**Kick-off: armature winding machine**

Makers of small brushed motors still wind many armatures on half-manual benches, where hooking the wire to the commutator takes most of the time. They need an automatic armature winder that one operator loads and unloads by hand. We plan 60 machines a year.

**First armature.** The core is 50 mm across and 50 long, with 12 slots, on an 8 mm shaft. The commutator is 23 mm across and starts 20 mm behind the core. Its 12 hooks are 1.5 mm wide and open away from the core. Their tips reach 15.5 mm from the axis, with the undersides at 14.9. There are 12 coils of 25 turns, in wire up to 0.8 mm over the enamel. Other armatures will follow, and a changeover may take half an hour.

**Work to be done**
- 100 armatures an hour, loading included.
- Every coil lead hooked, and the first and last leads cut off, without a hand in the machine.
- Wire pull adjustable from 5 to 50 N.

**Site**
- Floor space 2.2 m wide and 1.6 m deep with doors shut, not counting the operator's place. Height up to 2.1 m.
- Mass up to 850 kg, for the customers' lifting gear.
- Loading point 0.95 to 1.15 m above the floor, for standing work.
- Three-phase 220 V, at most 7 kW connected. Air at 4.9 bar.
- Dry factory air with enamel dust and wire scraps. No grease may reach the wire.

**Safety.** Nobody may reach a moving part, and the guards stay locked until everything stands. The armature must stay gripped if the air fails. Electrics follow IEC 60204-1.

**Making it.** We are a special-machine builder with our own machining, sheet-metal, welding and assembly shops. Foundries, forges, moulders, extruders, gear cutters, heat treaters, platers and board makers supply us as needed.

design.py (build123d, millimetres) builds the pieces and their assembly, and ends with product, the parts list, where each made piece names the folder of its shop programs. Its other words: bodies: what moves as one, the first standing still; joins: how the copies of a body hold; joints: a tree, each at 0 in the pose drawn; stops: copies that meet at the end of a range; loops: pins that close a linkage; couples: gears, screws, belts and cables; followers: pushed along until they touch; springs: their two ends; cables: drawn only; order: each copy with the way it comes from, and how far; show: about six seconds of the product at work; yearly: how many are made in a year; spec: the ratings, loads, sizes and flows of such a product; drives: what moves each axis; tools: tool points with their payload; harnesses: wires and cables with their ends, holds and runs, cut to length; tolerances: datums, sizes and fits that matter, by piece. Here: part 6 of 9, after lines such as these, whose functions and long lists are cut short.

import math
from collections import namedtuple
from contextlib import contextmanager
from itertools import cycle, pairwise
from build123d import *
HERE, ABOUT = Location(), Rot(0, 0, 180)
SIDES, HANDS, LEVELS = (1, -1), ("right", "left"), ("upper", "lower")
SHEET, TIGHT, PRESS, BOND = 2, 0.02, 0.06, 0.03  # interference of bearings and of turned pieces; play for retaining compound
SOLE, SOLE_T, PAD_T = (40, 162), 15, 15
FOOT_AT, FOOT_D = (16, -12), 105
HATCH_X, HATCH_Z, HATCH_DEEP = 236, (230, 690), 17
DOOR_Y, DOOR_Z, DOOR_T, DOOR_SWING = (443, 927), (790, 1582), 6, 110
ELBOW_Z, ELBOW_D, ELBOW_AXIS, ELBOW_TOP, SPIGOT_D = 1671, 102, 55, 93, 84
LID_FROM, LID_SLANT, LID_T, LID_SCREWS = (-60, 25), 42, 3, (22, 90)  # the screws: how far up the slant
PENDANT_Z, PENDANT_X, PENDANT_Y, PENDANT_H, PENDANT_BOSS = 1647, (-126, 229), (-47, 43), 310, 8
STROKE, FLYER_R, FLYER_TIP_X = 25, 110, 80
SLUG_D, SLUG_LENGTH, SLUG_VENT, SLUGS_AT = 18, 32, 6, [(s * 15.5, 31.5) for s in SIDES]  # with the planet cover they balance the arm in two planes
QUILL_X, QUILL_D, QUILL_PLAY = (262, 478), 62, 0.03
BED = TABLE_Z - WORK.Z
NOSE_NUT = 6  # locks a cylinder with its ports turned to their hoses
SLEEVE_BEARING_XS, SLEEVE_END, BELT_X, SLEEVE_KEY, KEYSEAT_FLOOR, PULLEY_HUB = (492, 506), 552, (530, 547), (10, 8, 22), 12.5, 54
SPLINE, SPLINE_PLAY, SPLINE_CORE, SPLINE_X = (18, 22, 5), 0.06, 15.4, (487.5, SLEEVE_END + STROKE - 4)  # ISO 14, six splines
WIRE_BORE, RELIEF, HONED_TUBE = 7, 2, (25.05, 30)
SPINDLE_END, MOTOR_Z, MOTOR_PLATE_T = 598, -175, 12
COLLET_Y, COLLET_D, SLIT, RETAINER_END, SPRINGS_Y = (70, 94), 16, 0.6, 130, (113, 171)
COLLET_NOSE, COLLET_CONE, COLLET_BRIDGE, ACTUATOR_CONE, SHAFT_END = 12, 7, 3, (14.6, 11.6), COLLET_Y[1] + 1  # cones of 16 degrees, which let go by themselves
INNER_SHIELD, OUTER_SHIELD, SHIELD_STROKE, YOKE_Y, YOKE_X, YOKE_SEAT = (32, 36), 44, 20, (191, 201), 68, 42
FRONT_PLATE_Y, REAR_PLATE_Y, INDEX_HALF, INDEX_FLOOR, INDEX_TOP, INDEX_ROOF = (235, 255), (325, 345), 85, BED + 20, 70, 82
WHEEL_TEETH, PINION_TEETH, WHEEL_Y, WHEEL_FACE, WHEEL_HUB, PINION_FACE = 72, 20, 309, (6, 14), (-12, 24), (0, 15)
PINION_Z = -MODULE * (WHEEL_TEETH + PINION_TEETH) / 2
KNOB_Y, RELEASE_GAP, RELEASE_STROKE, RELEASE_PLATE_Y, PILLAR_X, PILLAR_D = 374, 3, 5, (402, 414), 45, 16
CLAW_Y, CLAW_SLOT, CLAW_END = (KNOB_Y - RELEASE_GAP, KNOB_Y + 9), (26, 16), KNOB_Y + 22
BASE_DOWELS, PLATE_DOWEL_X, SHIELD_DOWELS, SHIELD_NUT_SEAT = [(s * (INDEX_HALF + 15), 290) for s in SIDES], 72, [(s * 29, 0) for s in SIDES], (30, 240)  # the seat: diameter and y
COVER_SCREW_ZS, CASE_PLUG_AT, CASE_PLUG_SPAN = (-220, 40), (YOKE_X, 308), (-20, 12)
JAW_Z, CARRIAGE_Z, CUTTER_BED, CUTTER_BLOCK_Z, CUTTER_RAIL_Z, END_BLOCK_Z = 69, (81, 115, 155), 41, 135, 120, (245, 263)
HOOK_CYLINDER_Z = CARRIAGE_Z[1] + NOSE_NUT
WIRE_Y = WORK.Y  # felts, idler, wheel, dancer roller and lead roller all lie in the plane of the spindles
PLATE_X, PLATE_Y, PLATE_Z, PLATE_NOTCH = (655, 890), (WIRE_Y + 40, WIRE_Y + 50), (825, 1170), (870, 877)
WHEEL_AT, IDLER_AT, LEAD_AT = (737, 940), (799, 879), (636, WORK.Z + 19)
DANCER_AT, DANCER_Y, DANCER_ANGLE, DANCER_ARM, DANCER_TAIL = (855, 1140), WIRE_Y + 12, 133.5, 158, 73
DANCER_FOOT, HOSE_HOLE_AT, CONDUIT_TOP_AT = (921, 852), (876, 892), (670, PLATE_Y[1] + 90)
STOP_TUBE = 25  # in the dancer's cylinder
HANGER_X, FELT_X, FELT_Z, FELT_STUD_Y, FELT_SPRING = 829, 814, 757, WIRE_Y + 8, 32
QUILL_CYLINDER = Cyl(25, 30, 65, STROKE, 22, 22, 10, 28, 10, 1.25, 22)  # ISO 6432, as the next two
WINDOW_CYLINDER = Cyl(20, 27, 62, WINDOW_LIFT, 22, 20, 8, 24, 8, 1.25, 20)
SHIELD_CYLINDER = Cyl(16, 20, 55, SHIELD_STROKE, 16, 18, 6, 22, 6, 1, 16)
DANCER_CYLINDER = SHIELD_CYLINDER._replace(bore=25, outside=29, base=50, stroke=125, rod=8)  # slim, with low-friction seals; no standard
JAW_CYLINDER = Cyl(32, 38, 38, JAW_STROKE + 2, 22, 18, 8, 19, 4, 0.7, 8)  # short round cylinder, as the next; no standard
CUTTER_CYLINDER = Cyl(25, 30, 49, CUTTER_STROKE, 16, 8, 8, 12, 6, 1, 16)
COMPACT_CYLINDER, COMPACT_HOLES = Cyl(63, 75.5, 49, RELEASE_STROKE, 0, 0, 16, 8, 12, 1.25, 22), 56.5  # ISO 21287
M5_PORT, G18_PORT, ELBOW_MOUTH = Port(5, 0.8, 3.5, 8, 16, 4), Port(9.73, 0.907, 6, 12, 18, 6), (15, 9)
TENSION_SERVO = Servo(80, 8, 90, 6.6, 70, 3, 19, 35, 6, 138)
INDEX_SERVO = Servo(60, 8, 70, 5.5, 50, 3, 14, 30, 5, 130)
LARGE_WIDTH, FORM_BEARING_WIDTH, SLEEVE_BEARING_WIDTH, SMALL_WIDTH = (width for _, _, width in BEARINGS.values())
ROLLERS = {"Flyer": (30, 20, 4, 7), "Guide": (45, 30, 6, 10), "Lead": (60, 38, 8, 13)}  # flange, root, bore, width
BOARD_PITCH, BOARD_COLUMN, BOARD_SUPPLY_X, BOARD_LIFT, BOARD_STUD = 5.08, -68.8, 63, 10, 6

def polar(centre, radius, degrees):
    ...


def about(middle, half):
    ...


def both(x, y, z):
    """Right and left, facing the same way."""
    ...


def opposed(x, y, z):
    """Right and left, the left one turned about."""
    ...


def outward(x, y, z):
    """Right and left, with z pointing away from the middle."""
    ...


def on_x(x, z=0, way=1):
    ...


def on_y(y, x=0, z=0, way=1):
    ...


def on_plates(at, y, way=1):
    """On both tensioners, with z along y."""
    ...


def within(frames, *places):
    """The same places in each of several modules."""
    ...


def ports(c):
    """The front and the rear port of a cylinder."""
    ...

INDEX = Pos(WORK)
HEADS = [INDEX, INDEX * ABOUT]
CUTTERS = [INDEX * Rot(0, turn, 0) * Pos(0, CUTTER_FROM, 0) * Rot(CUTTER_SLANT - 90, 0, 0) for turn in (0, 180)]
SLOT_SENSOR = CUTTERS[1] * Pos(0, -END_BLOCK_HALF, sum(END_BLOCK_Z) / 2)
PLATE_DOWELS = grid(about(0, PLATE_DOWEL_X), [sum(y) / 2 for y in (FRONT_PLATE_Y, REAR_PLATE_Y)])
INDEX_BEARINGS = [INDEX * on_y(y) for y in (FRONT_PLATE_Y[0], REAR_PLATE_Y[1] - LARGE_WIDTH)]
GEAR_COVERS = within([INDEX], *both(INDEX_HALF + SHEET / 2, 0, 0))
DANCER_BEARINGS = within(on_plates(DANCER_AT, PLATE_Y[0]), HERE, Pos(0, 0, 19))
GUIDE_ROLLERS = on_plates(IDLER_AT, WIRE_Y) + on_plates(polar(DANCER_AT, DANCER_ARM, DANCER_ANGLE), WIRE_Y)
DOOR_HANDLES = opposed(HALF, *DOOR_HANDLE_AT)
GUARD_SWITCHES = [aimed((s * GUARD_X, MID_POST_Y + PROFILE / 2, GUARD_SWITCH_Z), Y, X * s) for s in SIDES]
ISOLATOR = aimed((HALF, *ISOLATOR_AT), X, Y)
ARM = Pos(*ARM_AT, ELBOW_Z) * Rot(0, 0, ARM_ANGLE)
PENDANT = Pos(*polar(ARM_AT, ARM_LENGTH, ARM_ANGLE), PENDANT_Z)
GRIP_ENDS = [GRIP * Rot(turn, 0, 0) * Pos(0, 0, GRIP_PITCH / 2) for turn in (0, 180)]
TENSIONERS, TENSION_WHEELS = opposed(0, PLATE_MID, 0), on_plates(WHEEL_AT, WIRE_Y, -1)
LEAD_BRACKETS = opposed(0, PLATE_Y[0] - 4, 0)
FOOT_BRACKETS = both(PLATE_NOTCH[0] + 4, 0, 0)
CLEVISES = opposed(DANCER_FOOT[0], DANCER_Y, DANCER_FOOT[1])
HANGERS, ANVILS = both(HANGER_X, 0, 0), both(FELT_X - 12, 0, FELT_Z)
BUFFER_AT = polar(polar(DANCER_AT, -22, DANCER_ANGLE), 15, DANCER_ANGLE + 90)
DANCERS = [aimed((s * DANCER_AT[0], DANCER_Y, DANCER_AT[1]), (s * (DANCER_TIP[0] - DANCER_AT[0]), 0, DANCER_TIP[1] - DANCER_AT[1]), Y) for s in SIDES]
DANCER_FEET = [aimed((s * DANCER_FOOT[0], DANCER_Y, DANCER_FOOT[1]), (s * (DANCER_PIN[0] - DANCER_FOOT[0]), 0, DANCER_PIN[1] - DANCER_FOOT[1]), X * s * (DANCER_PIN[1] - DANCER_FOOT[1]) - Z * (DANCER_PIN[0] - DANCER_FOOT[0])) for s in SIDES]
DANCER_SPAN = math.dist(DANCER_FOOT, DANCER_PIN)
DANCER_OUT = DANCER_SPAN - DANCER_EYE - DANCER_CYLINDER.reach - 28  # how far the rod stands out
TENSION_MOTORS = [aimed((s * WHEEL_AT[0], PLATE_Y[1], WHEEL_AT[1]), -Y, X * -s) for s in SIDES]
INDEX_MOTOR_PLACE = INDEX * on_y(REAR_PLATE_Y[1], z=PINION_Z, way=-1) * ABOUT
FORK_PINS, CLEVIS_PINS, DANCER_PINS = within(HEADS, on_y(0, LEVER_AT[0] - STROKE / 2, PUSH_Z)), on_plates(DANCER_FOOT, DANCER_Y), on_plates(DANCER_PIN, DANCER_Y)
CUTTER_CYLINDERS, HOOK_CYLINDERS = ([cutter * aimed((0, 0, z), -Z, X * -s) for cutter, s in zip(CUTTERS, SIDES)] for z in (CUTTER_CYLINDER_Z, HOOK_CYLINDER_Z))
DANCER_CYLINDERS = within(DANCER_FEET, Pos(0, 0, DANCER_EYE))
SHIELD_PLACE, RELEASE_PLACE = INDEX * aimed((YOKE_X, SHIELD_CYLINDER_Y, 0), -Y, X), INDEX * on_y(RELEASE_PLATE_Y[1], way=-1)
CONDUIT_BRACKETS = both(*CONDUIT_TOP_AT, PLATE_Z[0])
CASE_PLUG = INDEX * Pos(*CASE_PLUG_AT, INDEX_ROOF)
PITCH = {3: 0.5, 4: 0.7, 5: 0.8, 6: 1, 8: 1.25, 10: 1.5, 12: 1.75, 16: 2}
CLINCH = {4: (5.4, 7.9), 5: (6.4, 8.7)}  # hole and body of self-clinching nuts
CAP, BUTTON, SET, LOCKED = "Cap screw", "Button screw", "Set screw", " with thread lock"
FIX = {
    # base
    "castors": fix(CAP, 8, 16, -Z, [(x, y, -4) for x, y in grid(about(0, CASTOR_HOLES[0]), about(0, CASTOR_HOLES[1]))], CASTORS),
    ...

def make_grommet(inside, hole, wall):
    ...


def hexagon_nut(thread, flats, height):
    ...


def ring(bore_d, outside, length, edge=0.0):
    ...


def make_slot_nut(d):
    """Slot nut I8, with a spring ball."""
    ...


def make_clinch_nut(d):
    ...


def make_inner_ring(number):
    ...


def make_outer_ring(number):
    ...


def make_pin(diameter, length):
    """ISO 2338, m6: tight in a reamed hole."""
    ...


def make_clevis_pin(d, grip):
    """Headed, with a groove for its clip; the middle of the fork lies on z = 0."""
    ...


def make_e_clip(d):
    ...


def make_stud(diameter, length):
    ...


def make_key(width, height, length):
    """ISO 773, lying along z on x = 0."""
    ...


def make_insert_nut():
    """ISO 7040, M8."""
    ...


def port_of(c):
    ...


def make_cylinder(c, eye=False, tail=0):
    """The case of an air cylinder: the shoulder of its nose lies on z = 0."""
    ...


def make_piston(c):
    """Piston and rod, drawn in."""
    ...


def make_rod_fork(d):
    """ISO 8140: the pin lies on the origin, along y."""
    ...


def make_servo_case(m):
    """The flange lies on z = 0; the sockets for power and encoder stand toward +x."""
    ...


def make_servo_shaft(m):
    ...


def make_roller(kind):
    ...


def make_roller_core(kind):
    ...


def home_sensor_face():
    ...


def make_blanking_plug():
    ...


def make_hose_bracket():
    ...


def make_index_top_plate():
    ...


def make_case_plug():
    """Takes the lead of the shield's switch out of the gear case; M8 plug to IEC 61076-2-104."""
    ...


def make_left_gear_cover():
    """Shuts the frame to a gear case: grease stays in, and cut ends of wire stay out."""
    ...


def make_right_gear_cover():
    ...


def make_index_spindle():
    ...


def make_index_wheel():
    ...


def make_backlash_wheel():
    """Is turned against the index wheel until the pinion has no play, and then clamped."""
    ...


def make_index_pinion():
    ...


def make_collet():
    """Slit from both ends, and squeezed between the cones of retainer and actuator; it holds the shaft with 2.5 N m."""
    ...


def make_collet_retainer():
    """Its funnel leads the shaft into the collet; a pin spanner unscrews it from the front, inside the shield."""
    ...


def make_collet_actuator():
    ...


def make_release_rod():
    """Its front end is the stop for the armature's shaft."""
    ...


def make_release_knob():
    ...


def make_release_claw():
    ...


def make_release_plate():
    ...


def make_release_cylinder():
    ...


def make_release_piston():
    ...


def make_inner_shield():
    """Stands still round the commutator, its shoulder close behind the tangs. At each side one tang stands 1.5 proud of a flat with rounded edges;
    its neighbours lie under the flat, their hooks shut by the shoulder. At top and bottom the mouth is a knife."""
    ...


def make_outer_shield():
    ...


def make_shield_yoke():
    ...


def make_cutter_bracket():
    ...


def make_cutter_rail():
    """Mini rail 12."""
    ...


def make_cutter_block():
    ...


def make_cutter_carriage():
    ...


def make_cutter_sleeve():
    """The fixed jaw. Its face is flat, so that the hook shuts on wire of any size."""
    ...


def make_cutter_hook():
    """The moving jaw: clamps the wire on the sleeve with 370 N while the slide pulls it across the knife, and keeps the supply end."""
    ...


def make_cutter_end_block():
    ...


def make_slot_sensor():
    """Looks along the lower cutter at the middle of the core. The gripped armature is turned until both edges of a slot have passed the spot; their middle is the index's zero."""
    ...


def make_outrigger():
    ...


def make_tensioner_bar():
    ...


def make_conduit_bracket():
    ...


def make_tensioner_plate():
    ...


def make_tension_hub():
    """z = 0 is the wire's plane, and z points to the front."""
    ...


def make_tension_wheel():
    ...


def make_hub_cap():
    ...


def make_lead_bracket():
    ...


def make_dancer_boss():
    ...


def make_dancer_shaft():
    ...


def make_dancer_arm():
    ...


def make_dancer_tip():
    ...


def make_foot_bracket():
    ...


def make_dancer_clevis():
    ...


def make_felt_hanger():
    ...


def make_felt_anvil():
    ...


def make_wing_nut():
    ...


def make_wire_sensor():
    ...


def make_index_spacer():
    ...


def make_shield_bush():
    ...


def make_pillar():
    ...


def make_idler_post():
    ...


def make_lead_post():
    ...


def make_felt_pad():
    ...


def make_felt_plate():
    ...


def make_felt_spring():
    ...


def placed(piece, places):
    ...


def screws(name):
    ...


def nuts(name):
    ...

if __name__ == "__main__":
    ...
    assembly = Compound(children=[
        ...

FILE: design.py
        *placed(make_pin(8, 32), [INDEX * Pos(*at, BED + 2) for at in PLATE_DOWELS] + [INDEX * Pos(*at, INDEX_FLOOR - 34) for at in BASE_DOWELS]),  # Index dowel
        INDEX * on_y(REAR_PLATE_Y[1], YOKE_X) * make_blanking_plug(),  # Blanking plug-1
        INDEX * make_hose_bracket(),  # Hose bracket-1
        INDEX * make_index_top_plate(),  # Index top plate-1
        GEAR_COVERS[0] * make_right_gear_cover(),  # Right gear cover-1
        GEAR_COVERS[1] * make_left_gear_cover(),  # Left gear cover-1
        CASE_PLUG * make_case_plug(),  # Case plug-1
        *placed(make_inner_ring("6005"), INDEX_BEARINGS),  # Index bearing inner
        *placed(make_outer_ring("6005"), INDEX_BEARINGS),  # Index bearing outer
        INDEX * make_index_spindle(),  # Index spindle-1
        INDEX * on_y(FRONT_PLATE_Y[0] + LARGE_WIDTH) * make_index_spacer(),  # Index spacer-1
        INDEX * on_y(WHEEL_Y + 6, z=8.5) * make_key(8, 7, 25),  # Index key-1
        INDEX * on_y(WHEEL_Y) * make_index_wheel(),  # Index wheel-1
        INDEX * on_y(WHEEL_Y) * make_backlash_wheel(),  # Backlash wheel-1
        INDEX * on_y(WHEEL_Y, z=PINION_Z) * make_index_pinion(),  # Index pinion-1
        INDEX_MOTOR_PLACE * make_servo_case(INDEX_SERVO),  # Index motor case-1
        INDEX_MOTOR_PLACE * ABOUT * make_servo_shaft(INDEX_SERVO),  # Index motor shaft-1
        INDEX * make_collet(),  # Collet-1
        INDEX * make_collet_retainer(),  # Collet retainer-1
        INDEX * make_collet_actuator(),  # Collet actuator-1
        INDEX * on_y(SPRINGS_Y[0]) * ring(8.2, 16, SPRINGS_Y[1] - SPRINGS_Y[0]),  # Disc springs-1
        INDEX * make_release_rod(),  # Release rod-1
        INDEX * make_release_knob(),  # Release knob-1
        INDEX * make_release_claw(),  # Release claw-1
        INDEX * on_y(CLAW_END) * hexagon_nut(12, 18, 6),  # Claw nut-1
        *placed(make_pillar(), [INDEX * on_y(REAR_PLATE_Y[1], x) for x in about(0, PILLAR_X)]),  # Pillar
        INDEX * make_release_plate(),  # Release plate-1
        RELEASE_PLACE * make_release_cylinder(),  # Release cylinder-1
        RELEASE_PLACE * make_release_piston(),  # Release piston-1
        INDEX * make_inner_shield(),  # Inner shield-1
        *placed(make_pin(5, 16), [INDEX * on_y(FRONT_PLATE_Y[0] - 7, *at) for at in SHIELD_DOWELS]),  # Shield dowel
        INDEX * on_y(80) * make_shield_bush(),  # Shield bush-1
        INDEX * make_outer_shield(),  # Outer shield-1
        INDEX * make_shield_yoke(),  # Shield yoke-1
        SHIELD_PLACE * make_cylinder(SHIELD_CYLINDER),  # Shield cylinder-1
        SHIELD_PLACE * Pos(0, 0, SHIELD_STROKE) * make_piston(SHIELD_CYLINDER),  # Shield piston-1
        INDEX * on_y(SHIELD_NUT_SEAT[1], YOKE_X, way=-1) * hexagon_nut(SHIELD_CYLINDER.nose, 22, 8),  # Shield nut-1

        *placed(make_cutter_bracket(), [INDEX, INDEX * Rot(0, 180, 0)]),  # Cutter bracket
        *placed(make_cutter_rail(), within(CUTTERS, Pos(0, CUTTER_BED, CUTTER_RAIL_Z))),  # Cutter rail
        *placed(make_cutter_block(), within(CUTTERS, Pos(0, CUTTER_BED, CUTTER_BLOCK_Z))),  # Cutter block
        *placed(make_cutter_carriage(), CUTTERS),  # Cutter carriage
        *placed(make_cutter_sleeve(), within(CUTTERS, Rot(0, 0, -50))),  # Cutter sleeve
        *placed(make_cutter_hook(), CUTTERS),  # Cutter hook
        *placed(make_cylinder(JAW_CYLINDER, tail=6), HOOK_CYLINDERS),  # Hook cylinder
        *placed(make_piston(JAW_CYLINDER), within(HOOK_CYLINDERS, Pos(0, 0, JAW_CYLINDER.stroke))),  # Hook piston
        *placed(make_cutter_end_block(), CUTTERS),  # Cutter end block
        *placed(make_cylinder(CUTTER_CYLINDER), CUTTER_CYLINDERS),  # Cutter cylinder
        *placed(make_piston(CUTTER_CYLINDER), CUTTER_CYLINDERS),  # Cutter piston
        SLOT_SENSOR * make_slot_sensor(),  # Slot sensor-1

        *placed(make_outrigger(), TENSIONERS),  # Outrigger
        *placed(make_tensioner_bar(), TENSIONERS),  # Tensioner bar
        *placed(make_tensioner_plate(), TENSIONERS),  # Tensioner plate
        *placed(make_conduit_bracket(), CONDUIT_BRACKETS),  # Conduit bracket
        *placed(make_grommet(6, 9, PLATE_Y[1] - PLATE_Y[0]), on_plates(HOSE_HOLE_AT, PLATE_Y[0])),  # Hose grommet
        *placed(make_servo_case(TENSION_SERVO), TENSION_MOTORS),  # Tension motor case
        *placed(make_servo_shaft(TENSION_SERVO), on_plates(WHEEL_AT, PLATE_Y[1], -1)),  # Tension motor shaft
        *placed(make_tension_hub(), TENSION_WHEELS),  # Tension hub
        *placed(make_tension_wheel(), TENSION_WHEELS),  # Tension wheel
        *placed(make_hub_cap(), TENSION_WHEELS),  # Hub cap
        *placed(make_roller("Guide"), GUIDE_ROLLERS),  # Guide roller
        *placed(make_roller_core("Guide"), GUIDE_ROLLERS),  # Guide roller core
        *placed(make_idler_post(), on_plates(IDLER_AT, PLATE_Y[0], -1)),  # Idler post
        *placed(make_lead_bracket(), LEAD_BRACKETS),  # Lead bracket
        *placed(make_lead_post(), on_plates(LEAD_AT, PLATE_Y[0] - 8, -1)),  # Lead post
        *placed(make_roller("Lead"), on_plates(LEAD_AT, WIRE_Y)),  # Lead roller
        *placed(make_roller_core("Lead"), on_plates(LEAD_AT, WIRE_Y)),  # Lead roller core
        *placed(make_dancer_boss(), on_plates(DANCER_AT, PLATE_Y[0])),  # Dancer boss
        *placed(make_inner_ring("608"), DANCER_BEARINGS),  # Dancer bearing inner
        *placed(make_outer_ring("608"), DANCER_BEARINGS),  # Dancer bearing outer
        *placed(make_dancer_shaft(), within(DANCERS, on_x(PLATE_Y[0] - DANCER_Y))),  # Dancer shaft
        *placed(make_insert_nut(), on_plates(DANCER_AT, PLATE_Y[0] + 26)),  # Dancer nut
        *placed(make_dancer_arm(), DANCERS),  # Dancer arm
        *placed(make_dancer_tip(), DANCERS),  # Dancer tip
        *placed(ring(8.2, 20, 36, 1), on_plates(BUFFER_AT, PLATE_Y[0], -1)),  # Dancer buffer
        *placed(make_foot_bracket(), FOOT_BRACKETS),  # Foot bracket
        *placed(make_dancer_clevis(), CLEVISES),  # Dancer clevis
        *placed(make_clevis_pin(6, 22), CLEVIS_PINS),  # Clevis pin
        *placed(make_cylinder(DANCER_CYLINDER, eye=True), DANCER_CYLINDERS),  # Dancer cylinder
        *placed(make_piston(DANCER_CYLINDER), within(DANCER_CYLINDERS, Pos(0, 0, DANCER_OUT))),  # Dancer piston
        *placed(make_rod_fork(6), within(DANCER_FEET, Pos(0, 0, DANCER_SPAN))),  # Dancer fork
        *placed(hexagon_nut(6, 10, 3), within(DANCER_FEET, Pos(0, 0, DANCER_SPAN - 27)) + within(CUTTERS, Pos(0, 0, HOOK_CYLINDER_Z + JAW_CYLINDER.base + JAW_CYLINDER.stroke)) + [INDEX * on_y(YOKE_Y[1], YOKE_X)]),  # Rod nut
        *placed(make_clevis_pin(6, 12), DANCER_PINS),  # Dancer pin
        *placed(make_e_clip(6), within(CLEVIS_PINS, Pos(0, 0, 11.1)) + within(DANCER_PINS, Pos(0, 0, 6.1))),  # Small clip
        *placed(make_felt_hanger(), HANGERS),  # Felt hanger
        *placed(make_felt_anvil(), ANVILS),  # Felt anvil
        *placed(make_felt_pad(), [Pos(s * x, 0, FELT_Z) for s in SIDES for x in about(FELT_X, 3)]),  # Felt pad
        *placed(make_felt_plate(), both(FELT_X + 8, 0, FELT_Z)),  # Felt plate
        *placed(make_stud(5, 70), outward(FELT_X + 52, FELT_STUD_Y, FELT_Z)),  # Felt stud
        *placed(make_felt_spring(), outward(FELT_X + 10, FELT_STUD_Y, FELT_Z)),  # Felt spring
        *placed(make_wire_sensor(), opposed(FELT_X - 12, WIRE_Y, FELT_Z)),  # Wire sensor
        *placed(make_wing_nut(), [p * Rot(0, 0, 90) for p in outward(FELT_X + 10 + FELT_SPRING, FELT_STUD_Y, FELT_Z)]),  # Wing nut

        *screws("Button screw M4x8"),  # Button screw M4x8
        *screws("Button screw M4x8" + LOCKED),  # Button screw M4x8 with thread lock
        *screws("Button screw M4x12"),  # Button screw M4x12
        *screws("Button screw M4x12" + LOCKED),  # Button screw M4x12 with thread lock
        *screws("Button screw M4x16"),  # Button screw M4x16
        *screws("Button screw M4x20" + LOCKED),  # Button screw M4x20 with thread lock
        *screws("Button screw M6x12"),  # Button screw M6x12
        *screws("Button screw M6x16"),  # Button screw M6x16
        *screws("Button screw M6x16" + LOCKED),  # Button screw M6x16 with thread lock
        *screws("Button screw M6x25"),  # Button screw M6x25
        *screws("Button screw M8x12"),  # Button screw M8x12
        *screws("Button screw M8x16"),  # Button screw M8x16
        *screws("Button screw M8x16" + LOCKED),  # Button screw M8x16 with thread lock
        *screws("Cap screw M3x6"),  # Cap screw M3x6
        *screws("Cap screw M3x8" + LOCKED),  # Cap screw M3x8 with thread lock
        *screws("Cap screw M3x10"),  # Cap screw M3x10
        *screws("Cap screw M4x12" + LOCKED),  # Cap screw M4x12 with thread lock
        *screws("Cap screw M4x16"),  # Cap screw M4x16
        *screws("Cap screw M4x20"),  # Cap screw M4x20
        *screws("Cap screw M4x25"),  # Cap screw M4x25
        *screws("Cap screw M4x25" + LOCKED),  # Cap screw M4x25 with thread lock
        *screws("Cap screw M5x12"),  # Cap screw M5x12
        *screws("Cap screw M5x12" + LOCKED),  # Cap screw M5x12 with thread lock
        *screws("Cap screw M5x20"),  # Cap screw M5x20
        *screws("Cap screw M5x20" + LOCKED),  # Cap screw M5x20 with thread lock
        *screws("Cap screw M5x30"),  # Cap screw M5x30
        *screws("Cap screw M5x40"),  # Cap screw M5x40
        *screws("Cap screw M5x45"),  # Cap screw M5x45
        *screws("Cap screw M6x16"),  # Cap screw M6x16
        *screws("Cap screw M6x20"),  # Cap screw M6x20
        *screws("Cap screw M6x20" + LOCKED),  # Cap screw M6x20 with thread lock
        *screws("Cap screw M6x25" + LOCKED),  # Cap screw M6x25 with thread lock
        *screws("Cap screw M6x30"),  # Cap screw M6x30
        *screws("Cap screw M6x30" + LOCKED),  # Cap screw M6x30 with thread lock
        *screws("Cap screw M6x45"),  # Cap screw M6x45
        *screws("Cap screw M6x45" + LOCKED),  # Cap screw M6x45 with thread lock
        *screws("Cap screw M6x55"),  # Cap screw M6x55
        *screws("Cap screw M6x65"),  # Cap screw M6x65
        *screws("Cap screw M8x14"),  # Cap screw M8x14
        *screws("Cap screw M8x16"),  # Cap screw M8x16
        *screws("Cap screw M8x20"),  # Cap screw M8x20
        *screws("Cap screw M8x25"),  # Cap screw M8x25
        *screws("Cap screw M8x45"),  # Cap screw M8x45
        *screws("Cap screw M8x80"),  # Cap screw M8x80
        *screws("Cap screw M10x35"),  # Cap screw M10x35
        *screws("Cap screw M10x45"),  # Cap screw M10x45
        *screws("Cap screw M12x40"),  # Cap screw M12x40
        *screws("Set screw M4x4" + LOCKED),  # Set screw M4x4 with thread lock
        *screws("Set screw M4x10" + LOCKED),  # Set screw M4x10 with thread lock
        *screws("Set screw M4x20"),  # Set screw M4x20
        *screws("Set screw M6x6" + LOCKED),  # Set screw M6x6 with thread lock
        *screws("Set screw M6x8" + LOCKED),  # Set screw M6x8 with thread lock
        *screws("Set screw M6x16" + LOCKED),  # Set screw M6x16 with thread lock
        *screws("Set screw M6x20" + LOCKED),  # Set screw M6x20 with thread lock
        *placed(hexagon_nut(6, 10, 5.2), nuts("Nut M6")),  # Nut M6
        *placed(make_clinch_nut(4), nuts("Clinch nut M4")),  # Clinch nut M4
        *placed(make_clinch_nut(5), nuts("Clinch nut M5")),  # Clinch nut M5
        *placed(make_slot_nut(6), nuts("Slot nut M6")),  # Slot nut M6
        *placed(make_slot_nut(8), nuts("Slot nut M8")),  # Slot nut M8
    ])


# ---------------------------------------------------------------- product
S235, DC01, C45, CRMO, O1, STAINLESS = "mild steel S235", "steel DC01", "steel C45", "alloy steel 42CrMo4", "tool steel O1", "stainless steel 303"
CASE_STEEL, AL6061, AL6063, AL7075 = "case-hardening steel 16MnCr5", "aluminium 6061-T6", "aluminium 6063-T6", "aluminium 7075-T6"
GREEN, RED, BLACK, LIGHT = "#35765c paint", "#a8202e paint", "#1c1a1c paint", "#d6d6da paint"
ANODISED, BLACKENED, GREY = "aluminium", "blackened steel", "#a9adb2 plastic"
PUSH_BUTTON, STOP_BUTTON = "push button 22, 24 V", "emergency stop button 22, two break contacts"
HINGE, QUARTER_TURN = "leaf hinge 50 x 66 with a stop at 110 degrees", "quarter-turn cabinet latch"
SIGNAL_TOWER, TOUCH_PANEL = "signal tower 50, three LED tiers, 24 V 3 W", "touch panel 10.4 inch, 24 V 20 W"
FOOT_JOINT, HEAD_JOINT = "support arm top-mounted swivel joint 60", "support arm swivel elbow coupling 60"
FLYER_MOTOR = "servo motor 130, 220 V 2 kW, 6.4 N m at 3000 rpm, with encoder"
INDEX_MOTOR = "servo motor 60, 220 V 400 W, 1.27 N m at 3000 rpm, with absolute encoder"
TENSION_MOTOR = "servo motor 80, 220 V 750 W, 2.4 N m at 3000 rpm, with encoder"
RELEASE_CYLINDER, MINI_GUIDE = "compact air cylinder 63 x 5 with magnetic switch", "miniature profile rail 12 x 68 with block"
ARMATURE = "unwound armature 50 x 50, 12 slots"
AIR = 0.49  # N/mm2


def made(material, finish, **more):
    return {"material": material, "finish": finish, **more}


def bought(name, finish=None, **more):
    return {"bought": name, **({"finish": finish} if finish else {}), **more}


def male(d, pitch, start, end):
    return {"male": True, "d": d, "pitch": pitch, "from": list(start), "to": list(end)}


def female(d, pitch, start, end):
    return {**male(d, pitch, start, end), "male": False}


def tapped(name, at, grip, count):
    """The threads that a bought piece at at has for the first screws of a set."""
    f = FIX[name]
    return [female(f.d, PITCH[f.d], *[(at.inverse() * seat * Pos(0, 0, -z)).position for z in (grip, f.length + PITCH[f.d])]) for seat in f.seats[:count]]


def air_name(c):
    return f"air cylinder {c.bore} x {c.stroke}" + {JAW_CYLINDER: "", DANCER_CYLINDER: f", low friction, with a stop tube of {STOP_TUBE}"}.get(c, " with two magnetic switches")


def nose(c):
    return male(c.nose, 1.5, (0, 0, 0), (0, 0, c.nose_length))


def port_threads(c):
    p = port_of(c)
    return [] if c is DANCER_CYLINDER else [female(p.thread, p.pitch, at.position, (at * Pos(0, 0, -p.depth - 0.6)).position) for at in ports(c)]


def fitting(port, size, grams):
    return bought(f"push-in fitting {size} for hose {port.hose}, with throttle", "nickel", grams=grams, threads=[male(port.thread, port.pitch, (0, 0, 0), (0, 0, -port.depth))])


def air_case(c, *threads, finish="stainless steel"):
    return bought(air_name(c), finish, grams=round(c.bore * (0.2 * c.bore + 0.02 * c.stroke)), threads=[*threads, *port_threads(c)])


def air_rod(c):
    return bought(air_name(c), "chrome", grams=round(0.0062 * c.rod**2 * (c.stroke + 110)), threads=[male(c.thread, c.pitch, (0, 0, c.reach), (0, 0, c.reach + c.thread_length))])


def roller(kind, grams, finish="black plastic"):
    return bought("ceramic wire guide roller {} x {} x {} x {} with ball bearing".format(*ROLLERS[kind]), finish, grams=grams)


pieces = {
    # base
    "Sole plate": made(S235, GREEN, threads=[female(16, 2, (*FOOT_AT, -SOLE_T / 2), (*FOOT_AT, SOLE_T / 2))]),
    "Front leg": made(S235, GREEN),
    "Rear leg": made(S235, GREEN),
    "Leg bush": made(S235, GREEN, folder="plate_spacer"),
    "Long rail": made(S235, GREEN),
    "Cross rail": made(S235, GREEN),
    "Strut": made(S235, GREEN),
    "Table pad": made(S235, GREEN),
    "Wing arm": made(S235, GREEN),
    "Wing gusset": made(S235, GREEN),
    "Floor pan": made(DC01, GREEN),
    "Valve plate": made(S235, GREEN),
    "Right skin": made(DC01, GREEN),
    "Left skin": made(DC01, GREEN),
    "Service cover": made(DC01, GREEN),
    "Table": made(S235, "nickel"),
    "Foot pad": bought("levelling foot M16 x 150, pad 105", "black plastic", grams=250),
    "Foot stud": bought("levelling foot M16 x 150, pad 105", "zinc steel", grams=350, threads=[male(16, 2, (0, 0, 58), (0, 0, 200))]),
    "Foot nut": bought("ISO4032 M16"),
    "Castor fork": bought("swivel castor 100, nylon wheel, 300 kg", "zinc steel", grams=800),
    "Castor wheel": bought("swivel castor 100, nylon wheel, 300 kg", "#d9cbb8 plastic", grams=300),
    "Valve manifold": bought("manifold with two supply galleries, nine 5/2 solenoid valves 24 V 1 W, silencers, pilot checks for window and hooks, and a 0.8 bar regulator for closing the window", GREY, grams=1600),
    "Safety valve": bought("two-channel monitored 3/2 safety exhaust valve G1/4, 24 V 4 W", GREY, grams=700),
    "Service unit": bought("air service unit G1/4: lockable soft-start and dump valve, filter regulator, pressure switch", GREY, grams=900),
    "Dancer regulator": bought("proportional pressure regulator 24 V, 0 to 5 bar", GREY, grams=350),
    "Conduit gland": bought("conduit gland M25", "black plastic", grams=25, threads=[male(25, 1.5, (0, 0, 0), (0, 0, -8))]),
    "Conduit gland nut": bought("gland locknut M25 x 1.5", "black plastic", grams=5, threads=[female(25, 1.5, (0, 0, 0), (0, 0, 5))]),
    "Sensor gland": bought("cable gland M12 x 1.5", "black plastic", grams=6, threads=[male(12, 1.5, (0, 0, 0), (0, 0, -8))]),
    "Sensor gland nut": bought("gland locknut M12 x 1.5", "black plastic", grams=2, threads=[female(12, 1.5, (0, 0, 0), (0, 0, 5))]),
    "Signal gland": bought("cable gland M25 x 1.5, insert for several cables", "black plastic", grams=28, threads=[male(25, 1.5, (0, 0, 0), (0, 0, -8))]),
    "Hose gland": bought("cable gland M20 x 1.5", "black plastic", grams=12, threads=[male(20, 1.5, (0, 0, 0), (0, 0, -8))]),
    "Bundle gland": bought("cable gland M32 x 1.5, wide insert", "black plastic", grams=45, threads=[male(32, 1.5, (0, 0, 0), (0, 0, -8))]),
    "Large fitting": fitting(G18_PORT, "G1/8", 12),
    "Small fitting": fitting(M5_PORT, "M5", 4),
    "Elbow fitting": fitting(M5_PORT, "M5, swivel elbow,", 6),
    "Air inlet": bought("bulkhead union G1/4 for hose 8", "nickel", grams=50, threads=[male(20, 1.5, (0, 0, 0), (0, 0, -8)), female(13.16, 1.337, (0, 0, 16), (0, 0, 2))]),
    "Air inlet nut": bought("bulkhead nut M20 x 1.5", "nickel", grams=12, threads=[female(20, 1.5, (0, 0, 0), (0, 0, 5))]),
    "Trunk gland": bought("cable gland M20 x 1.5, reducing insert", "black plastic", grams=13, threads=[male(20, 1.5, (0, 0, 0), (0, 0, -8))]),
    "Sensor box": bought("sensor distribution box, eight M12 sockets and an M23 trunk plug, 24 V", "black plastic", grams=220),
    "Desk grommet": bought("rubber grommet 4 x 9 x 2", "black rubber", material="rubber EPDM", grams=1),
    "Roof grommet": bought("rubber grommet 26 x 32 x 2", "black rubber", material="rubber EPDM", grams=3),
    "Valve grommet": bought("rubber grommet 14.5 x 20 x 5", "black rubber", material="rubber EPDM", grams=2),
    "Tie mount": bought("self-adhesive cable tie mount 19 x 19", "black plastic", material="PA6", grams=1),
    "Earth stud": bought("earth weld stud M6 x 10 with flange", "steel", material="cold-heading steel C10C", grams=5, threads=[male(6, 1, (0, 0, 12), (0, 0, 2))]),
    "Earth nut": bought("ISO4032 M6"),
    # front panel, desk and hatch
    "Front panel": made(DC01, GREEN),
    "Desk shell": made(DC01, GREEN),
    "Desk cheek": made(DC01, GREEN),
    "Tray cheek": made(DC01, GREEN),
    "Tray back": made(DC01, GREEN),
    "Tray floor": made(DC01, GREEN),
    "Hatch ledge": made(DC01, GREEN),
    "Hatch magnet": bought("pot magnet 16 x 17, M4, 40 N", "zinc steel", grams=25, threads=[female(4, 0.7, (0, 0, HATCH_DEEP), (0, 0, HATCH_DEEP - 8))]),
    "Hatch": made(DC01, GREEN),
    "Recessed pull": bought("snap-in recessed pull 86 x 66", "#dcdce2 plastic", material="ABS", grams=40),
    "Button plate": made(DC01, GREEN),
    "Button body": bought(PUSH_BUTTON, "black plastic", grams=30, threads=[male(22, 1, (0, 0, 0), (0, 0, -32))]),
    "Green button": bought(PUSH_BUTTON, "#0c6b45 plastic", grams=3),
    "Yellow button": bought(PUSH_BUTTON, "#e6dc6e plastic", grams=3),
    "White button": bought(PUSH_BUTTON, "white plastic", grams=3),
    "Stop button body": bought(STOP_BUTTON, "black plastic", grams=40, threads=[male(22, 1, (0, 0, 0), (0, 0, -32))]),
    "Stop button": bought(STOP_BUTTON, "#c8323e plastic", grams=12),
    "Button nut": bought("ring nut M22 x 1", "black plastic", grams=3, threads=[female(22, 1, (0, 0, 0), (0, 0, 6))]),
    "Legend plate": bought("self-adhesive legend plate 40 x 13", "white plastic", material="ABS", grams=1),
    # side housings
    "Right housing wrap": made(DC01, GREEN),
    "Left housing wrap": made(DC01, GREEN),
    "Housing front": made(DC01, GREEN),
    "Housing back": made(DC01, GREEN),
    "Housing pane": made("PC", "clear"),
    "Belt cover": made(DC01, GREEN),
    "Spindle guard": made("PC", "clear"),
    # guard
    "Right post": made(AL6063, ANODISED),
    "Left post": made(AL6063, ANODISED),
    "Post cap": bought("end cap for profile 80 x 80 R", "black plastic", material="PA6", grams=18),
    "Mid post": made(AL6063, ANODISED),
    "Rear post": made(AL6063, ANODISED),
    "Side rail": made(AL6063, ANODISED),
    "Right top rail": made(AL6063, ANODISED),
    "Left top rail": made(AL6063, ANODISED),
    "Front rail": made(AL6063, ANODISED),
    "Rear rail": made(AL6063, ANODISED),
    "Corner bracket": bought("die-cast corner bracket 38 x 38 x 20", "aluminium", grams=28),
    "Roof": made("aluminium 5052-H32", ANODISED),
    "Side pane": made("PC", "clear"),
    "Side door": made("PC", "clear"),
    "Hinge frame leaf": bought(HINGE, "black paint", material="zinc", grams=60),
    "Hinge door leaf": bought(HINGE, "black paint", material="zinc", grams=45),
    "Lock stile": made(AL6063, LIGHT),
    "Hinge stile": made(AL6063, LIGHT),
    "Door rail": made(AL6063, LIGHT),
    "Door handle": bought("bow handle 140, M6", "black plastic", grams=40, threads=tapped("door handles", DOOR_HANDLES[0], DOOR_T, 2)),
    "Guard switch": bought("guard locking switch 24 V, spring to lock, power to release", "black plastic", grams=260),
    "Guard tongue": bought("coded tongue for a guard locking switch", "black plastic", grams=30, threads=tapped("guard tongues", GUARD_SWITCHES[0], DOOR_T, 2)),
    "Roof duct": bought("wiring duct 40 x 60, black", "black plastic", material="PVC", grams=220),
    "Roof duct lid": bought("duct lid 40, black", "black plastic", material="PVC", grams=55),
    "Tower base": bought(SIGNAL_TOWER, "#e4e2dc plastic", grams=150),
    "Green lens": bought(SIGNAL_TOWER, "#12914e plastic", grams=50),
    "Amber lens": bought(SIGNAL_TOWER, "#f2b91e plastic", grams=50),
    "Red lens": bought(SIGNAL_TOWER, "#c42222 plastic", grams=50),
    "Tower ring": bought(SIGNAL_TOWER, "#e4e2dc plastic", grams=10),
    "Tower cap": bought(SIGNAL_TOWER, "#e4e2dc plastic", grams=15),
    # sliding window
    "Right stile": made(AL6061, ANODISED),
    "Left stile": made(AL6061, ANODISED),
    "Window rail": made(AL6061, ANODISED),
    "Window pane": made("PC", "clear"),
    "Upper pane": made("PC", "clear"),
    "Bush block": made(AL6061, ANODISED),
    "Ball bush": bought("linear ball bush LM12UU", "steel", grams=42),
    "Guide rod": bought("hardened linear shaft 12 h6 x 660", "chrome", grams=586),
    "Rod holder": made(AL6061, ANODISED),
    "Pane block": made(AL6061, BLACK),
    "Window lug": made(AL6061, ANODISED),
    "Push rod": made(STAINLESS, "stainless steel"),
    "Window cylinder": air_case(WINDOW_CYLINDER, nose(WINDOW_CYLINDER)),
    "Window piston": air_rod(WINDOW_CYLINDER),
    "Window switch": bought("guard locking switch 24 V, spring to lock, power to release, holds 1000 N, with foot", "black plastic", grams=300),
    "Window tongue": bought("straight coded tongue for a guard locking switch", "stainless steel", grams=25),
    # pendant
    "Arm plate": made(S235, GREEN),
    "Arm foot": bought(FOOT_JOINT, LIGHT, grams=600),
    "Foot elbow": bought(FOOT_JOINT, LIGHT, grams=900, threads=tapped("arm clamp", ARM, 7, 1) + tapped("elbow lids", ARM, LID_T, 2)),
    "Foot elbow lid": bought(FOOT_JOINT, LIGHT, grams=25),
    "Arm tube": made(AL6063, LIGHT),
    "Foot seal": bought("support arm seal, wide", "black rubber", material="rubber EPDM", grams=18),
    "Head seal": bought("support arm seal, narrow", "black rubber", material="rubber EPDM", grams=8),
    "Head elbow": bought(HEAD_JOINT, LIGHT, grams=1050, threads=[female(6, 1, *[(*polar((0, 0), d / 2, 225), 7) for d in (ELBOW_D, SPIGOT_D)]), *tapped("elbow lids", ARM, LID_T, 2)]),
    "Head elbow lid": bought(HEAD_JOINT, "#2c2e2c plastic", grams=25),
    "Pendant coupling": bought(HEAD_JOINT, BLACK, grams=300, threads=tapped("pendant", PENDANT, SHEET + PENDANT_BOSS, 4)),
    "Clamp lever": bought("clamping screw M6 with a taper grip", "black plastic", grams=20, threads=[male(6, 1, (0, 0, 11), (0, 0, 0))]),
    "Pendant shell": made(DC01, GREEN),
    "Pendant right side": made(DC01, GREEN),
    "Pendant left side": made(DC01, GREEN),
    "Pendant boss": made(S235, GREEN),
    "Pendant cover": made(DC01, GREEN),
    "Touch panel": bought(TOUCH_PANEL, "#6a6e88 plastic", grams=1700),
    "Screen glass": bought(TOUCH_PANEL, "#6296c8 plastic", grams=150),
    "Screen key": bought(TOUCH_PANEL, "#9a9aa6 plastic", grams=1),
    "Screen clip": bought(TOUCH_PANEL, "zinc steel", grams=8, threads=[female(4, 0.7, (0, 5, -20), (0, 5, -6))]),
    "Grip end": bought("tubular handle 176, M6", "#2e2e36 plastic", grams=25, threads=tapped("pendant grip", GRIP_ENDS[0], SHEET, 1)),
    "Grip tube": bought("tubular handle 176, M6", "aluminium", grams=27),
    # cabinet
    "Cabinet shell": made(DC01, GREEN),
    "Cabinet lid": made(DC01, GREEN),
    "Cabinet sill": made(DC01, GREEN),
    "Plate spacer": made(S235, GREEN),
    "Hinge pad": made(S235, GREEN),
    "Cabinet door": made(DC01, GREEN),
    "Door gasket": bought("self-adhesive foam strip 14 x 9", "black rubber", material="foam", grams=70),
    "Latch housing": bought(QUARTER_TURN, "chrome", grams=60, threads=[male(22, 1, (0, 0, 0), (0, 0, -38))]),
    "Latch insert": bought(QUARTER_TURN, "chrome", grams=35),
    "Latch cam": bought(QUARTER_TURN, "zinc steel", grams=30),
    "Latch nut": bought("thin nut M22 x 1", "zinc steel", grams=10, threads=[female(22, 1, (0, 0, 0), (0, 0, 5))]),
    "Mounting plate": made("galvanised steel DX51D", "zinc steel"),
    "DIN rail": bought("DIN rail 35 x 7.5 x 500", "zinc steel", grams=170),
    "Cross duct": bought("slotted wiring duct 40 x 60 x 508", GREY, material="PVC", grams=200),
    "Cross duct lid": bought("duct lid 40 x 508", GREY, material="PVC", grams=50),
    "Riser duct": bought("slotted wiring duct 40 x 60 x 1220", GREY, material="PVC", grams=480),
    "Riser duct lid": bought("duct lid 40 x 1220", GREY, material="PVC", grams=120),
    "Flyer drive": bought("servo drive 220 V three-phase 2 kW, with braking resistor and dynamic brake", "black plastic", grams=2900),
    "Tension drive": bought("servo drive 220 V 750 W, with analogue torque input", "black plastic", grams=1700),
    "Index drive": bought("servo drive 220 V 400 W", "black plastic", grams=1200),
    "Controller": bought("PLC 24 V, 60 inputs and outputs, five pulse outputs, two analogue outputs", GREY, material="PC", grams=750),
    "Safety relay": bought("safety relay 24 V for two zones, with delayed contacts", "yellow plastic", material="PC", grams=350),
    "Power supply": bought("DIN rail power supply 24 V 5 A", GREY, material="PC", grams=600),
    "Main breaker": bought("circuit breaker, three poles, 25 A", "white plastic", material="PA6", grams=360),
    "Circuit protector": bought("electronic fuse 24 V, two channels of 2 A", GREY, material="PA6", grams=70),
    "Breaker": bought("circuit breaker, three poles, 16 A", "white plastic", material="PA6", grams=360),
    "Control breaker": bought("circuit breaker, two poles, 6 A", "white plastic", material="PA6", grams=240),
    "Contactor": bought("contactor 32 A, coil 24 V", GREY, material="PA6", grams=530),
    "Terminal strip": bought("36 terminal blocks 4 mm2, with plug-in bridges", GREY, material="PA6", grams=360),
    "Signal strip": bought("44 terminal blocks 2.5 mm2, with plug-in bridges", GREY, material="PA6", grams=350),
    "Mains filter": bought("three-phase mains filter 30 A", "aluminium", grams=1400),
    "Earth bar": bought("earth bar, 16 ways", "brass", grams=260),
    "Interface board": made("FR4", "green plastic"),
    "Board pillar": bought("hexagon spacer M3 x 10, male and female", "brass", grams=2, threads=[male(3, 0.5, (0, 0, 0), (0, 0, -BOARD_STUD)), female(3, 0.5, (0, 0, BOARD_LIFT), (0, 0, BOARD_LIFT - BOARD_STUD))]),
    "Filter fan": bought("filter fan 120, 24 V 5 W", GREY, grams=500),
    "Outlet filter": bought("outlet filter 120", GREY, grams=150),
    "Isolator handle": bought("lockable handle for a main switch", "black plastic", grams=70),
    "Isolator": bought("main switch, three poles, 40 A", GREY, grams=220, threads=tapped("isolator", ISOLATOR, 6 + SHEET, 4)),
    "Mains gland": bought("cable gland M32 x 1.5", "black plastic", grams=45, threads=[male(32, 1.5, (0, 0, 0), (0, 0, -8))]),
    "Large gland nut": bought("gland locknut M32 x 1.5", "black plastic", grams=8, threads=[female(32, 1.5, (0, 0, 0), (0, 0, 5))]),
    # flyer heads
    "Headstock": made("cast iron GJL-300", GREEN),
    "Headstock dowel": bought("ISO2338 8x40"),
    "Grease nipple": bought("grease nipple M6", "zinc steel", grams=4, threads=[male(6, 1, (0, 0, 0), (0, 0, -5))]),
    "Quill wiper": bought("wiper seal 62 x 70 x 5/7", "black rubber", material="rubber NBR", grams=6),
    "Quill key": made("bronze CuAl10", "bronze"),
    "Tie bar": made(S235, BLACKENED),
    "Quill": made(CRMO, "steel", threads=[male(60, 1.5, (QUILL_X[0], 0, 0), (QUILL_X[0] + 16, 0, 0))]),
    "Quill nose": made(AL6061, "#21493a paint", threads=[female(60, 1.5, (QUILL_X[0] + 18, 0, 0), (QUILL_X[0] + 3, 0, 0))]),
    "Sensor bracket": made(DC01, "#21493a paint"),
    "Home sensor": bought("inductive sensor M8, 24 V, range 2, with lock nut", "nickel", grams=20, threads=[male(8, 1, (0, 0, 0), (0, 0, home_sensor_face()))]),
    "Flyer spindle": made(CRMO, "steel", threads=[male(25, 1.5, (QUILL_X[1] + 1, 0, 0), (QUILL_X[1] + 8, 0, 0)), male(16, 1.5, (SPLINE_X[1] + 2.5, 0, 0), (SPINDLE_END - 6, 0, 0))]),
    "Spindle bearing inner": bought("BEARING 6005"),
    "Spindle bearing outer": bought("BEARING 6005"),
    "Spindle spacer": made(C45, "steel"),
    "Locknut": bought("locknut KM5", "steel", grams=25, threads=[female(25, 1.5, (0, 0, 0), (0, 0, 7))]),
    "Eyelet": bought("ceramic eyelet 10 x 7 x 4.8", "white plastic", grams=1),
    "Flyer hub": made(AL7075, RED),
    "Flyer cap": made(AL7075, BLACK),
    "Planet cover": made(S235, BLACKENED),
    "Balance slug": bought(f"heavy-metal balancing slug {SLUG_D} x {SLUG_LENGTH}", "steel", material="tungsten", grams=142),
    "Flyer arm": made(AL7075, RED),
    "Drive pin": bought("ISO2338 6x12"),
    "Roller pin": bought("ISO2338 4x24"),
    "Flyer roller": roller("Flyer", 5),
    "Flyer roller core": roller("Flyer", 2, "steel"),
    "Sun gear": made(C45, BLACKENED),
    "Planet gear": made("PEEK", "#b8a888 plastic"),
    "Planet shaft": made(CRMO, "steel"),
    "Planet spacer": made(AL6061, ANODISED),
    "Planet bearing inner": bought("BEARING 608"),
    "Planet bearing outer": bought("BEARING 608"),
    "Form bearing inner": bought("BEARING 6204"),
    "Form bearing outer": bought("BEARING 6204"),
    "Nose washer": made(C45, BLACKENED),
    "Form collar": made(STAINLESS, "stainless steel"),
    "Form plate": made(C45, BLACKENED),
    "Form dowel": bought("ISO2338 6x16"),
    "Winding form": made(CASE_STEEL, "chrome"),
    "Lead guide": made(S235, "steel"),
    "Quill lever": made(CRMO, BLACKENED),
    "Lever bush": bought("sintered bronze bush 10 x 14 x 20", "bronze", grams=10),
    "Lever pin": bought("ISO2338 10x100"),
    "Quill cylinder": air_case(QUILL_CYLINDER, nose(QUILL_CYLINDER)),
    "Quill piston": air_rod(QUILL_CYLINDER),
    "Nose nut": bought("cylinder nut M22 x 1.5", "zinc steel", grams=12, threads=[female(22, 1.5, (0, 0, 0), (0, 0, NOSE_NUT))]),

    "Quill fork": bought("rod fork ISO 8140 M10 x 1.25", "zinc steel", grams=75, threads=[female(10, 1.25, (0, 0, -40), (0, 0, -20))]),
    "Fork nut": bought("ISO4035 M10x1.25"),
    "Fork pin": bought("grooved clevis pin 10 for a fork of 20", "zinc steel", grams=15),
    "Large clip": bought("DIN6799 8", flexible=True),
    "Drive housing": made(C45, BLACKENED),
    "Sleeve bearing inner": bought("BEARING 6007"),
    "Sleeve bearing outer": bought("BEARING 6007"),
    "Housing circlip": bought("circlip DIN 472 62 x 2", BLACKENED, material="spring steel", grams=12, flexible=True),
    "Drive sleeve": made(CRMO, "steel"),
    "Sleeve key": bought("parallel key 10 x 8 x 22", "steel", grams=12),
    "Sleeve circlip": bought("circlip DIN 471 35 x 1.5", BLACKENED, material="spring steel", grams=5, flexible=True),
    "Spindle pulley": bought("timing pulley 40-5M-15, two flanges, bore 35", "aluminium", grams=145),
    "Motor pulley": bought("timing pulley 40-5M-15, no flanges, bore 22", "aluminium", grams=210, threads=tapped("motor pulleys", HEADS[0] * on_x(BELT_X[0], MOTOR_Z), 0, 1)),
    "Belt": bought("timing belt 550-5M-15, high torque", "black rubber", material="rubber CR", grams=35),
    "Motor plate": made(S235, BLACKENED),
    "Flyer motor case": bought(FLYER_MOTOR, BLACK, grams=7300),
    "Flyer motor shaft": bought(FLYER_MOTOR, "steel", grams=510),
    "Stop collar": made(STAINLESS, "stainless steel", threads=[female(16, 1.5, (SLEEVE_END + STROKE, 0, 0), (SLEEVE_END + STROKE + 12, 0, 0))]),
    # indexing head
    "Armature core": bought(ARMATURE, "#55565c paint", grams=560, prop=True),
    "Commutator": bought(ARMATURE, "copper", grams=45, prop=True),
    "Index base": made(S235, BLACKENED),
    "Index front plate": made(S235, BLACKENED),
    "Index rear plate": made(S235, BLACKENED),
    "Index dowel": bought("ISO2338 8x32"),
    "Hose bracket": made(DC01, BLACKENED),
    "Index top plate": made(S235, BLACKENED),
    "Right gear cover": made(DC01, BLACK),
    "Left gear cover": made(DC01, BLACK),
    "Blanking plug": bought("ribbed blanking plug for a 26 hole", "black plastic", material="LDPE", grams=2),
    "Case plug": bought("M8 panel plug, 3 poles, solder cups, mounting thread M12 x 1.5", "nickel", grams=12, threads=[male(12, 1.5, (0, 0, 0), (0, 0, CASE_PLUG_SPAN[0]))]),
    "Index bearing inner": bought("BEARING 6005"),
    "Index bearing outer": bought("BEARING 6005"),
    "Index spindle": made(CRMO, "steel", threads=[male(20, 1, (0, RETAINER_END - 16, 0), (0, RETAINER_END - RELIEF, 0)), male(25, 1.5, (0, REAR_PLATE_Y[1] + 1, 0), (0, REAR_PLATE_Y[1] + 9, 0))]),
    "Index spacer": made(C45, "steel"),
    "Index key": bought("parallel key 8 x 7 x 25", "steel", grams=10),
    "Index wheel": made(CRMO, "steel"),
    "Backlash wheel": made(CRMO, "steel"),
    "Index pinion": made(CRMO, "steel"),
    "Index motor case": bought(INDEX_MOTOR, BLACK, grams=1370),
    "Index motor shaft": bought(INDEX_MOTOR, "steel", grams=230),
    "Collet": made(O1, "steel"),
    "Collet retainer": made(CRMO, "steel", threads=[female(20, 1, (0, RETAINER_END - RELIEF, 0), (0, RETAINER_END - 16, 0))]),
    "Collet actuator": made(CRMO, "steel", threads=[female(8, 1.25, (0, SPRINGS_Y[0], 0), (0, SHAFT_END + 2, 0))]),
    "Disc springs": bought("stack of 56 disc springs DIN 2093 A16 in series, 70 free, 835 N as fitted, 960 N released", BLACKENED, material="spring steel", grams=58),
    "Release rod": made(C45, "steel", threads=[male(8, 1.25, (0, SHAFT_END, 0), (0, SPRINGS_Y[0], 0)), male(8, 1.25, (0, KNOB_Y + 5, 0), (0, KNOB_Y - 16, 0))]),
    "Release knob": made(C45, BLACKENED, threads=[female(8, 1.25, (0, KNOB_Y - 14, 0), (0, KNOB_Y + 6, 0))]),
    "Release claw": made(C45, BLACKENED),
    "Claw nut": bought("ISO4035 M12x1.25"),
    "Pillar": made(C45, BLACKENED),
    "Release plate": made(S235, BLACKENED),
    "Release cylinder": bought(RELEASE_CYLINDER, "aluminium", grams=600, threads=port_threads(COMPACT_CYLINDER)),
    "Release piston": bought(RELEASE_CYLINDER, "chrome", grams=190, threads=air_rod(COMPACT_CYLINDER)["threads"]),
    "Inner shield": made(CRMO, "steel"),
    "Shield dowel": bought("ISO2338 5x16"),
    "Shield bush": made("bronze CuSn12", "bronze"),
    "Outer shield": made("stainless steel 420", "stainless steel"),
    "Shield yoke": made(STAINLESS, "stainless steel", threads=[female(6, 1, *[(YOKE_X, y, 0) for y in YOKE_Y[::-1]])]),
    "Shield cylinder": air_case(SHIELD_CYLINDER, nose(SHIELD_CYLINDER)),
    "Shield piston": air_rod(SHIELD_CYLINDER),
    "Shield nut": bought("cylinder nut M16 x 1.5", "zinc steel", grams=14, threads=[female(16, 1.5, (0, 0, 0), (0, 0, 8))]),
    # cutters
    "Cutter bracket": made(AL6061, BLACK),
    "Cutter rail": bought(MINI_GUIDE, "steel", grams=45),
    "Cutter block": bought(MINI_GUIDE, "steel", grams=34, threads=tapped("carriages", CUTTERS[0] * Pos(0, CUTTER_BED, CUTTER_BLOCK_Z), 4.7, 4)),
    "Cutter carriage": made(AL6061, "#b4402c paint"),
    "Cutter sleeve": made(CASE_STEEL, BLACKENED),
    "Cutter hook": made(O1, "steel"),
    "Hook cylinder": air_case(JAW_CYLINDER, nose(JAW_CYLINDER), female(6, 1, *[(0, 0, z - JAW_CYLINDER.base - JAW_CYLINDER.stroke) for z in (0, 11)]), finish="#c08a2c paint"),
    "Hook piston": air_rod(JAW_CYLINDER),
    "Cutter end block": made(AL6061, ANODISED),
    "Cutter cylinder": air_case(CUTTER_CYLINDER),
    "Cutter piston": air_rod(CUTTER_CYLINDER),
    "Slot sensor": bought("laser distance sensor 24 V, range 120 to 280, spot 0.3", "black plastic", grams=40),
    # tensioners
    "Outrigger": made(S235, "zinc steel"),
    "Tensioner bar": made(S235, "zinc steel"),
    "Tensioner plate": made(S235, GREEN),
    "Conduit bracket": made(DC01, "zinc steel"),
    "Hose grommet": bought("rubber grommet 6 x 9 x 10", "black rubber", material="rubber EPDM", grams=1),
    "Tension motor case": bought(TENSION_MOTOR, BLACK, grams=2640),
    "Tension motor shaft": bought(TENSION_MOTOR, "steel", grams=360),
    "Tension hub": made(AL6061, ANODISED),
    "Tension wheel": made("acetal (POM)", "black plastic"),
    "Hub cap": made(AL6061, ANODISED),
    "Guide roller": roller("Guide", 14),
    "Guide roller core": roller("Guide", 4, "steel"),
    "Idler post": made(STAINLESS, "stainless steel"),
    "Lead bracket": made(S235, "zinc steel"),
    "Lead post": made(STAINLESS, "stainless steel"),
    "Lead roller": roller("Lead", 28),
    "Lead roller core": roller("Lead", 8, "steel"),
    "Dancer boss": made(C45, BLACKENED),
    "Dancer bearing inner": bought("BEARING 608"),
    "Dancer bearing outer": bought("BEARING 608"),
    "Dancer shaft": made(CRMO, "steel"),
    "Dancer nut": bought("ISO7040 M8"),
    "Dancer arm": made(CRMO, BLACKENED, threads=[male(6, 1, (0, 0, DANCER_ARM - 7), (0, 0, DANCER_ARM - 21))]),
    "Dancer tip": made(AL6061, BLACK, threads=[female(6, 1, (0, 0, DANCER_ARM - 20), (0, 0, DANCER_ARM - 5))]),
    "Dancer buffer": bought("polyurethane stop 20 x 36 on a steel sleeve", "#b9ac62 plastic", grams=18),
    "Foot bracket": made(S235, "zinc steel"),
    "Dancer clevis": made(AL6061, ANODISED),
    "Clevis pin": bought("grooved clevis pin 6 for a fork of 22", "zinc steel", grams=6),
    "Dancer cylinder": air_case(DANCER_CYLINDER),
    "Dancer piston": air_rod(DANCER_CYLINDER),
    "Dancer fork": bought("rod fork ISO 8140 M6", "zinc steel", grams=18, threads=[female(6, 1, (0, 0, -24), (0, 0, -12))]),
    "Rod nut": bought("ISO4035 M6"),
    "Dancer pin": bought("grooved clevis pin 6 for a fork of 12", "zinc steel", grams=4),
    "Small clip": bought("DIN6799 4", flexible=True),
    "Felt hanger": made(AL6061, ANODISED),
    "Felt anvil": made(AL6061, ANODISED, threads=[female(5, 0.8, (6, FELT_STUD_Y, 0), (-6, FELT_STUD_Y, 0))]),
    "Felt pad": made("felt", "#8c8a86 felt"),
    "Felt plate": made("stainless steel 304", "stainless steel"),
    "Felt stud": bought("ROD M5x70"),
    "Felt spring": made("spring steel", "steel"),
    "Wire sensor": bought("optical wire break sensor 24 V", "black plastic", grams=20),
    "Wing nut": bought("DIN315 M5"),
}
for f in FIX.values():
    kind, size = f.screw.removesuffix(LOCKED).rsplit(" ", 1)
    pieces[f.screw] = bought({CAP: "ISO4762", BUTTON: "ISO7380", SET: "ISO4026"}[kind] + " " + size, "zinc steel")
pieces["Nut M6"] = bought("ISO4032 M6")
for d in CLINCH:
    pieces[f"Clinch nut M{d}"] = bought(f"CLINCH M{d}")
for d in (6, 8):
    pieces[f"Slot nut M{d}"] = bought(f"slot nut 8, M{d}, with spring ball", "zinc steel", grams=11, threads=[female(d, PITCH[d], (0, 0, 1), (0, 0, -7))])
for name, piece in pieces.items():
    if "bought" not in piece:
        piece.setdefault("folder", name.lower().replace(" ", "_"))


def copies(name, *numbers):
    return [f"{name}-{n}" for n in numbers]


def every(name, count):
    return copies(name, *range(1, count + 1))


def of(k, *names):
    """The copies that module k (counted from 0) has of these pieces; "Name*2" if it has two."""
    counted = [(name.split("*")[0], int((name + "*1").split("*")[1])) for name in names]
    return [f"{name}-{k * count + n + 1}" for name, count in counted for n in range(count)]


def one(*names):
    return of(0, *names)
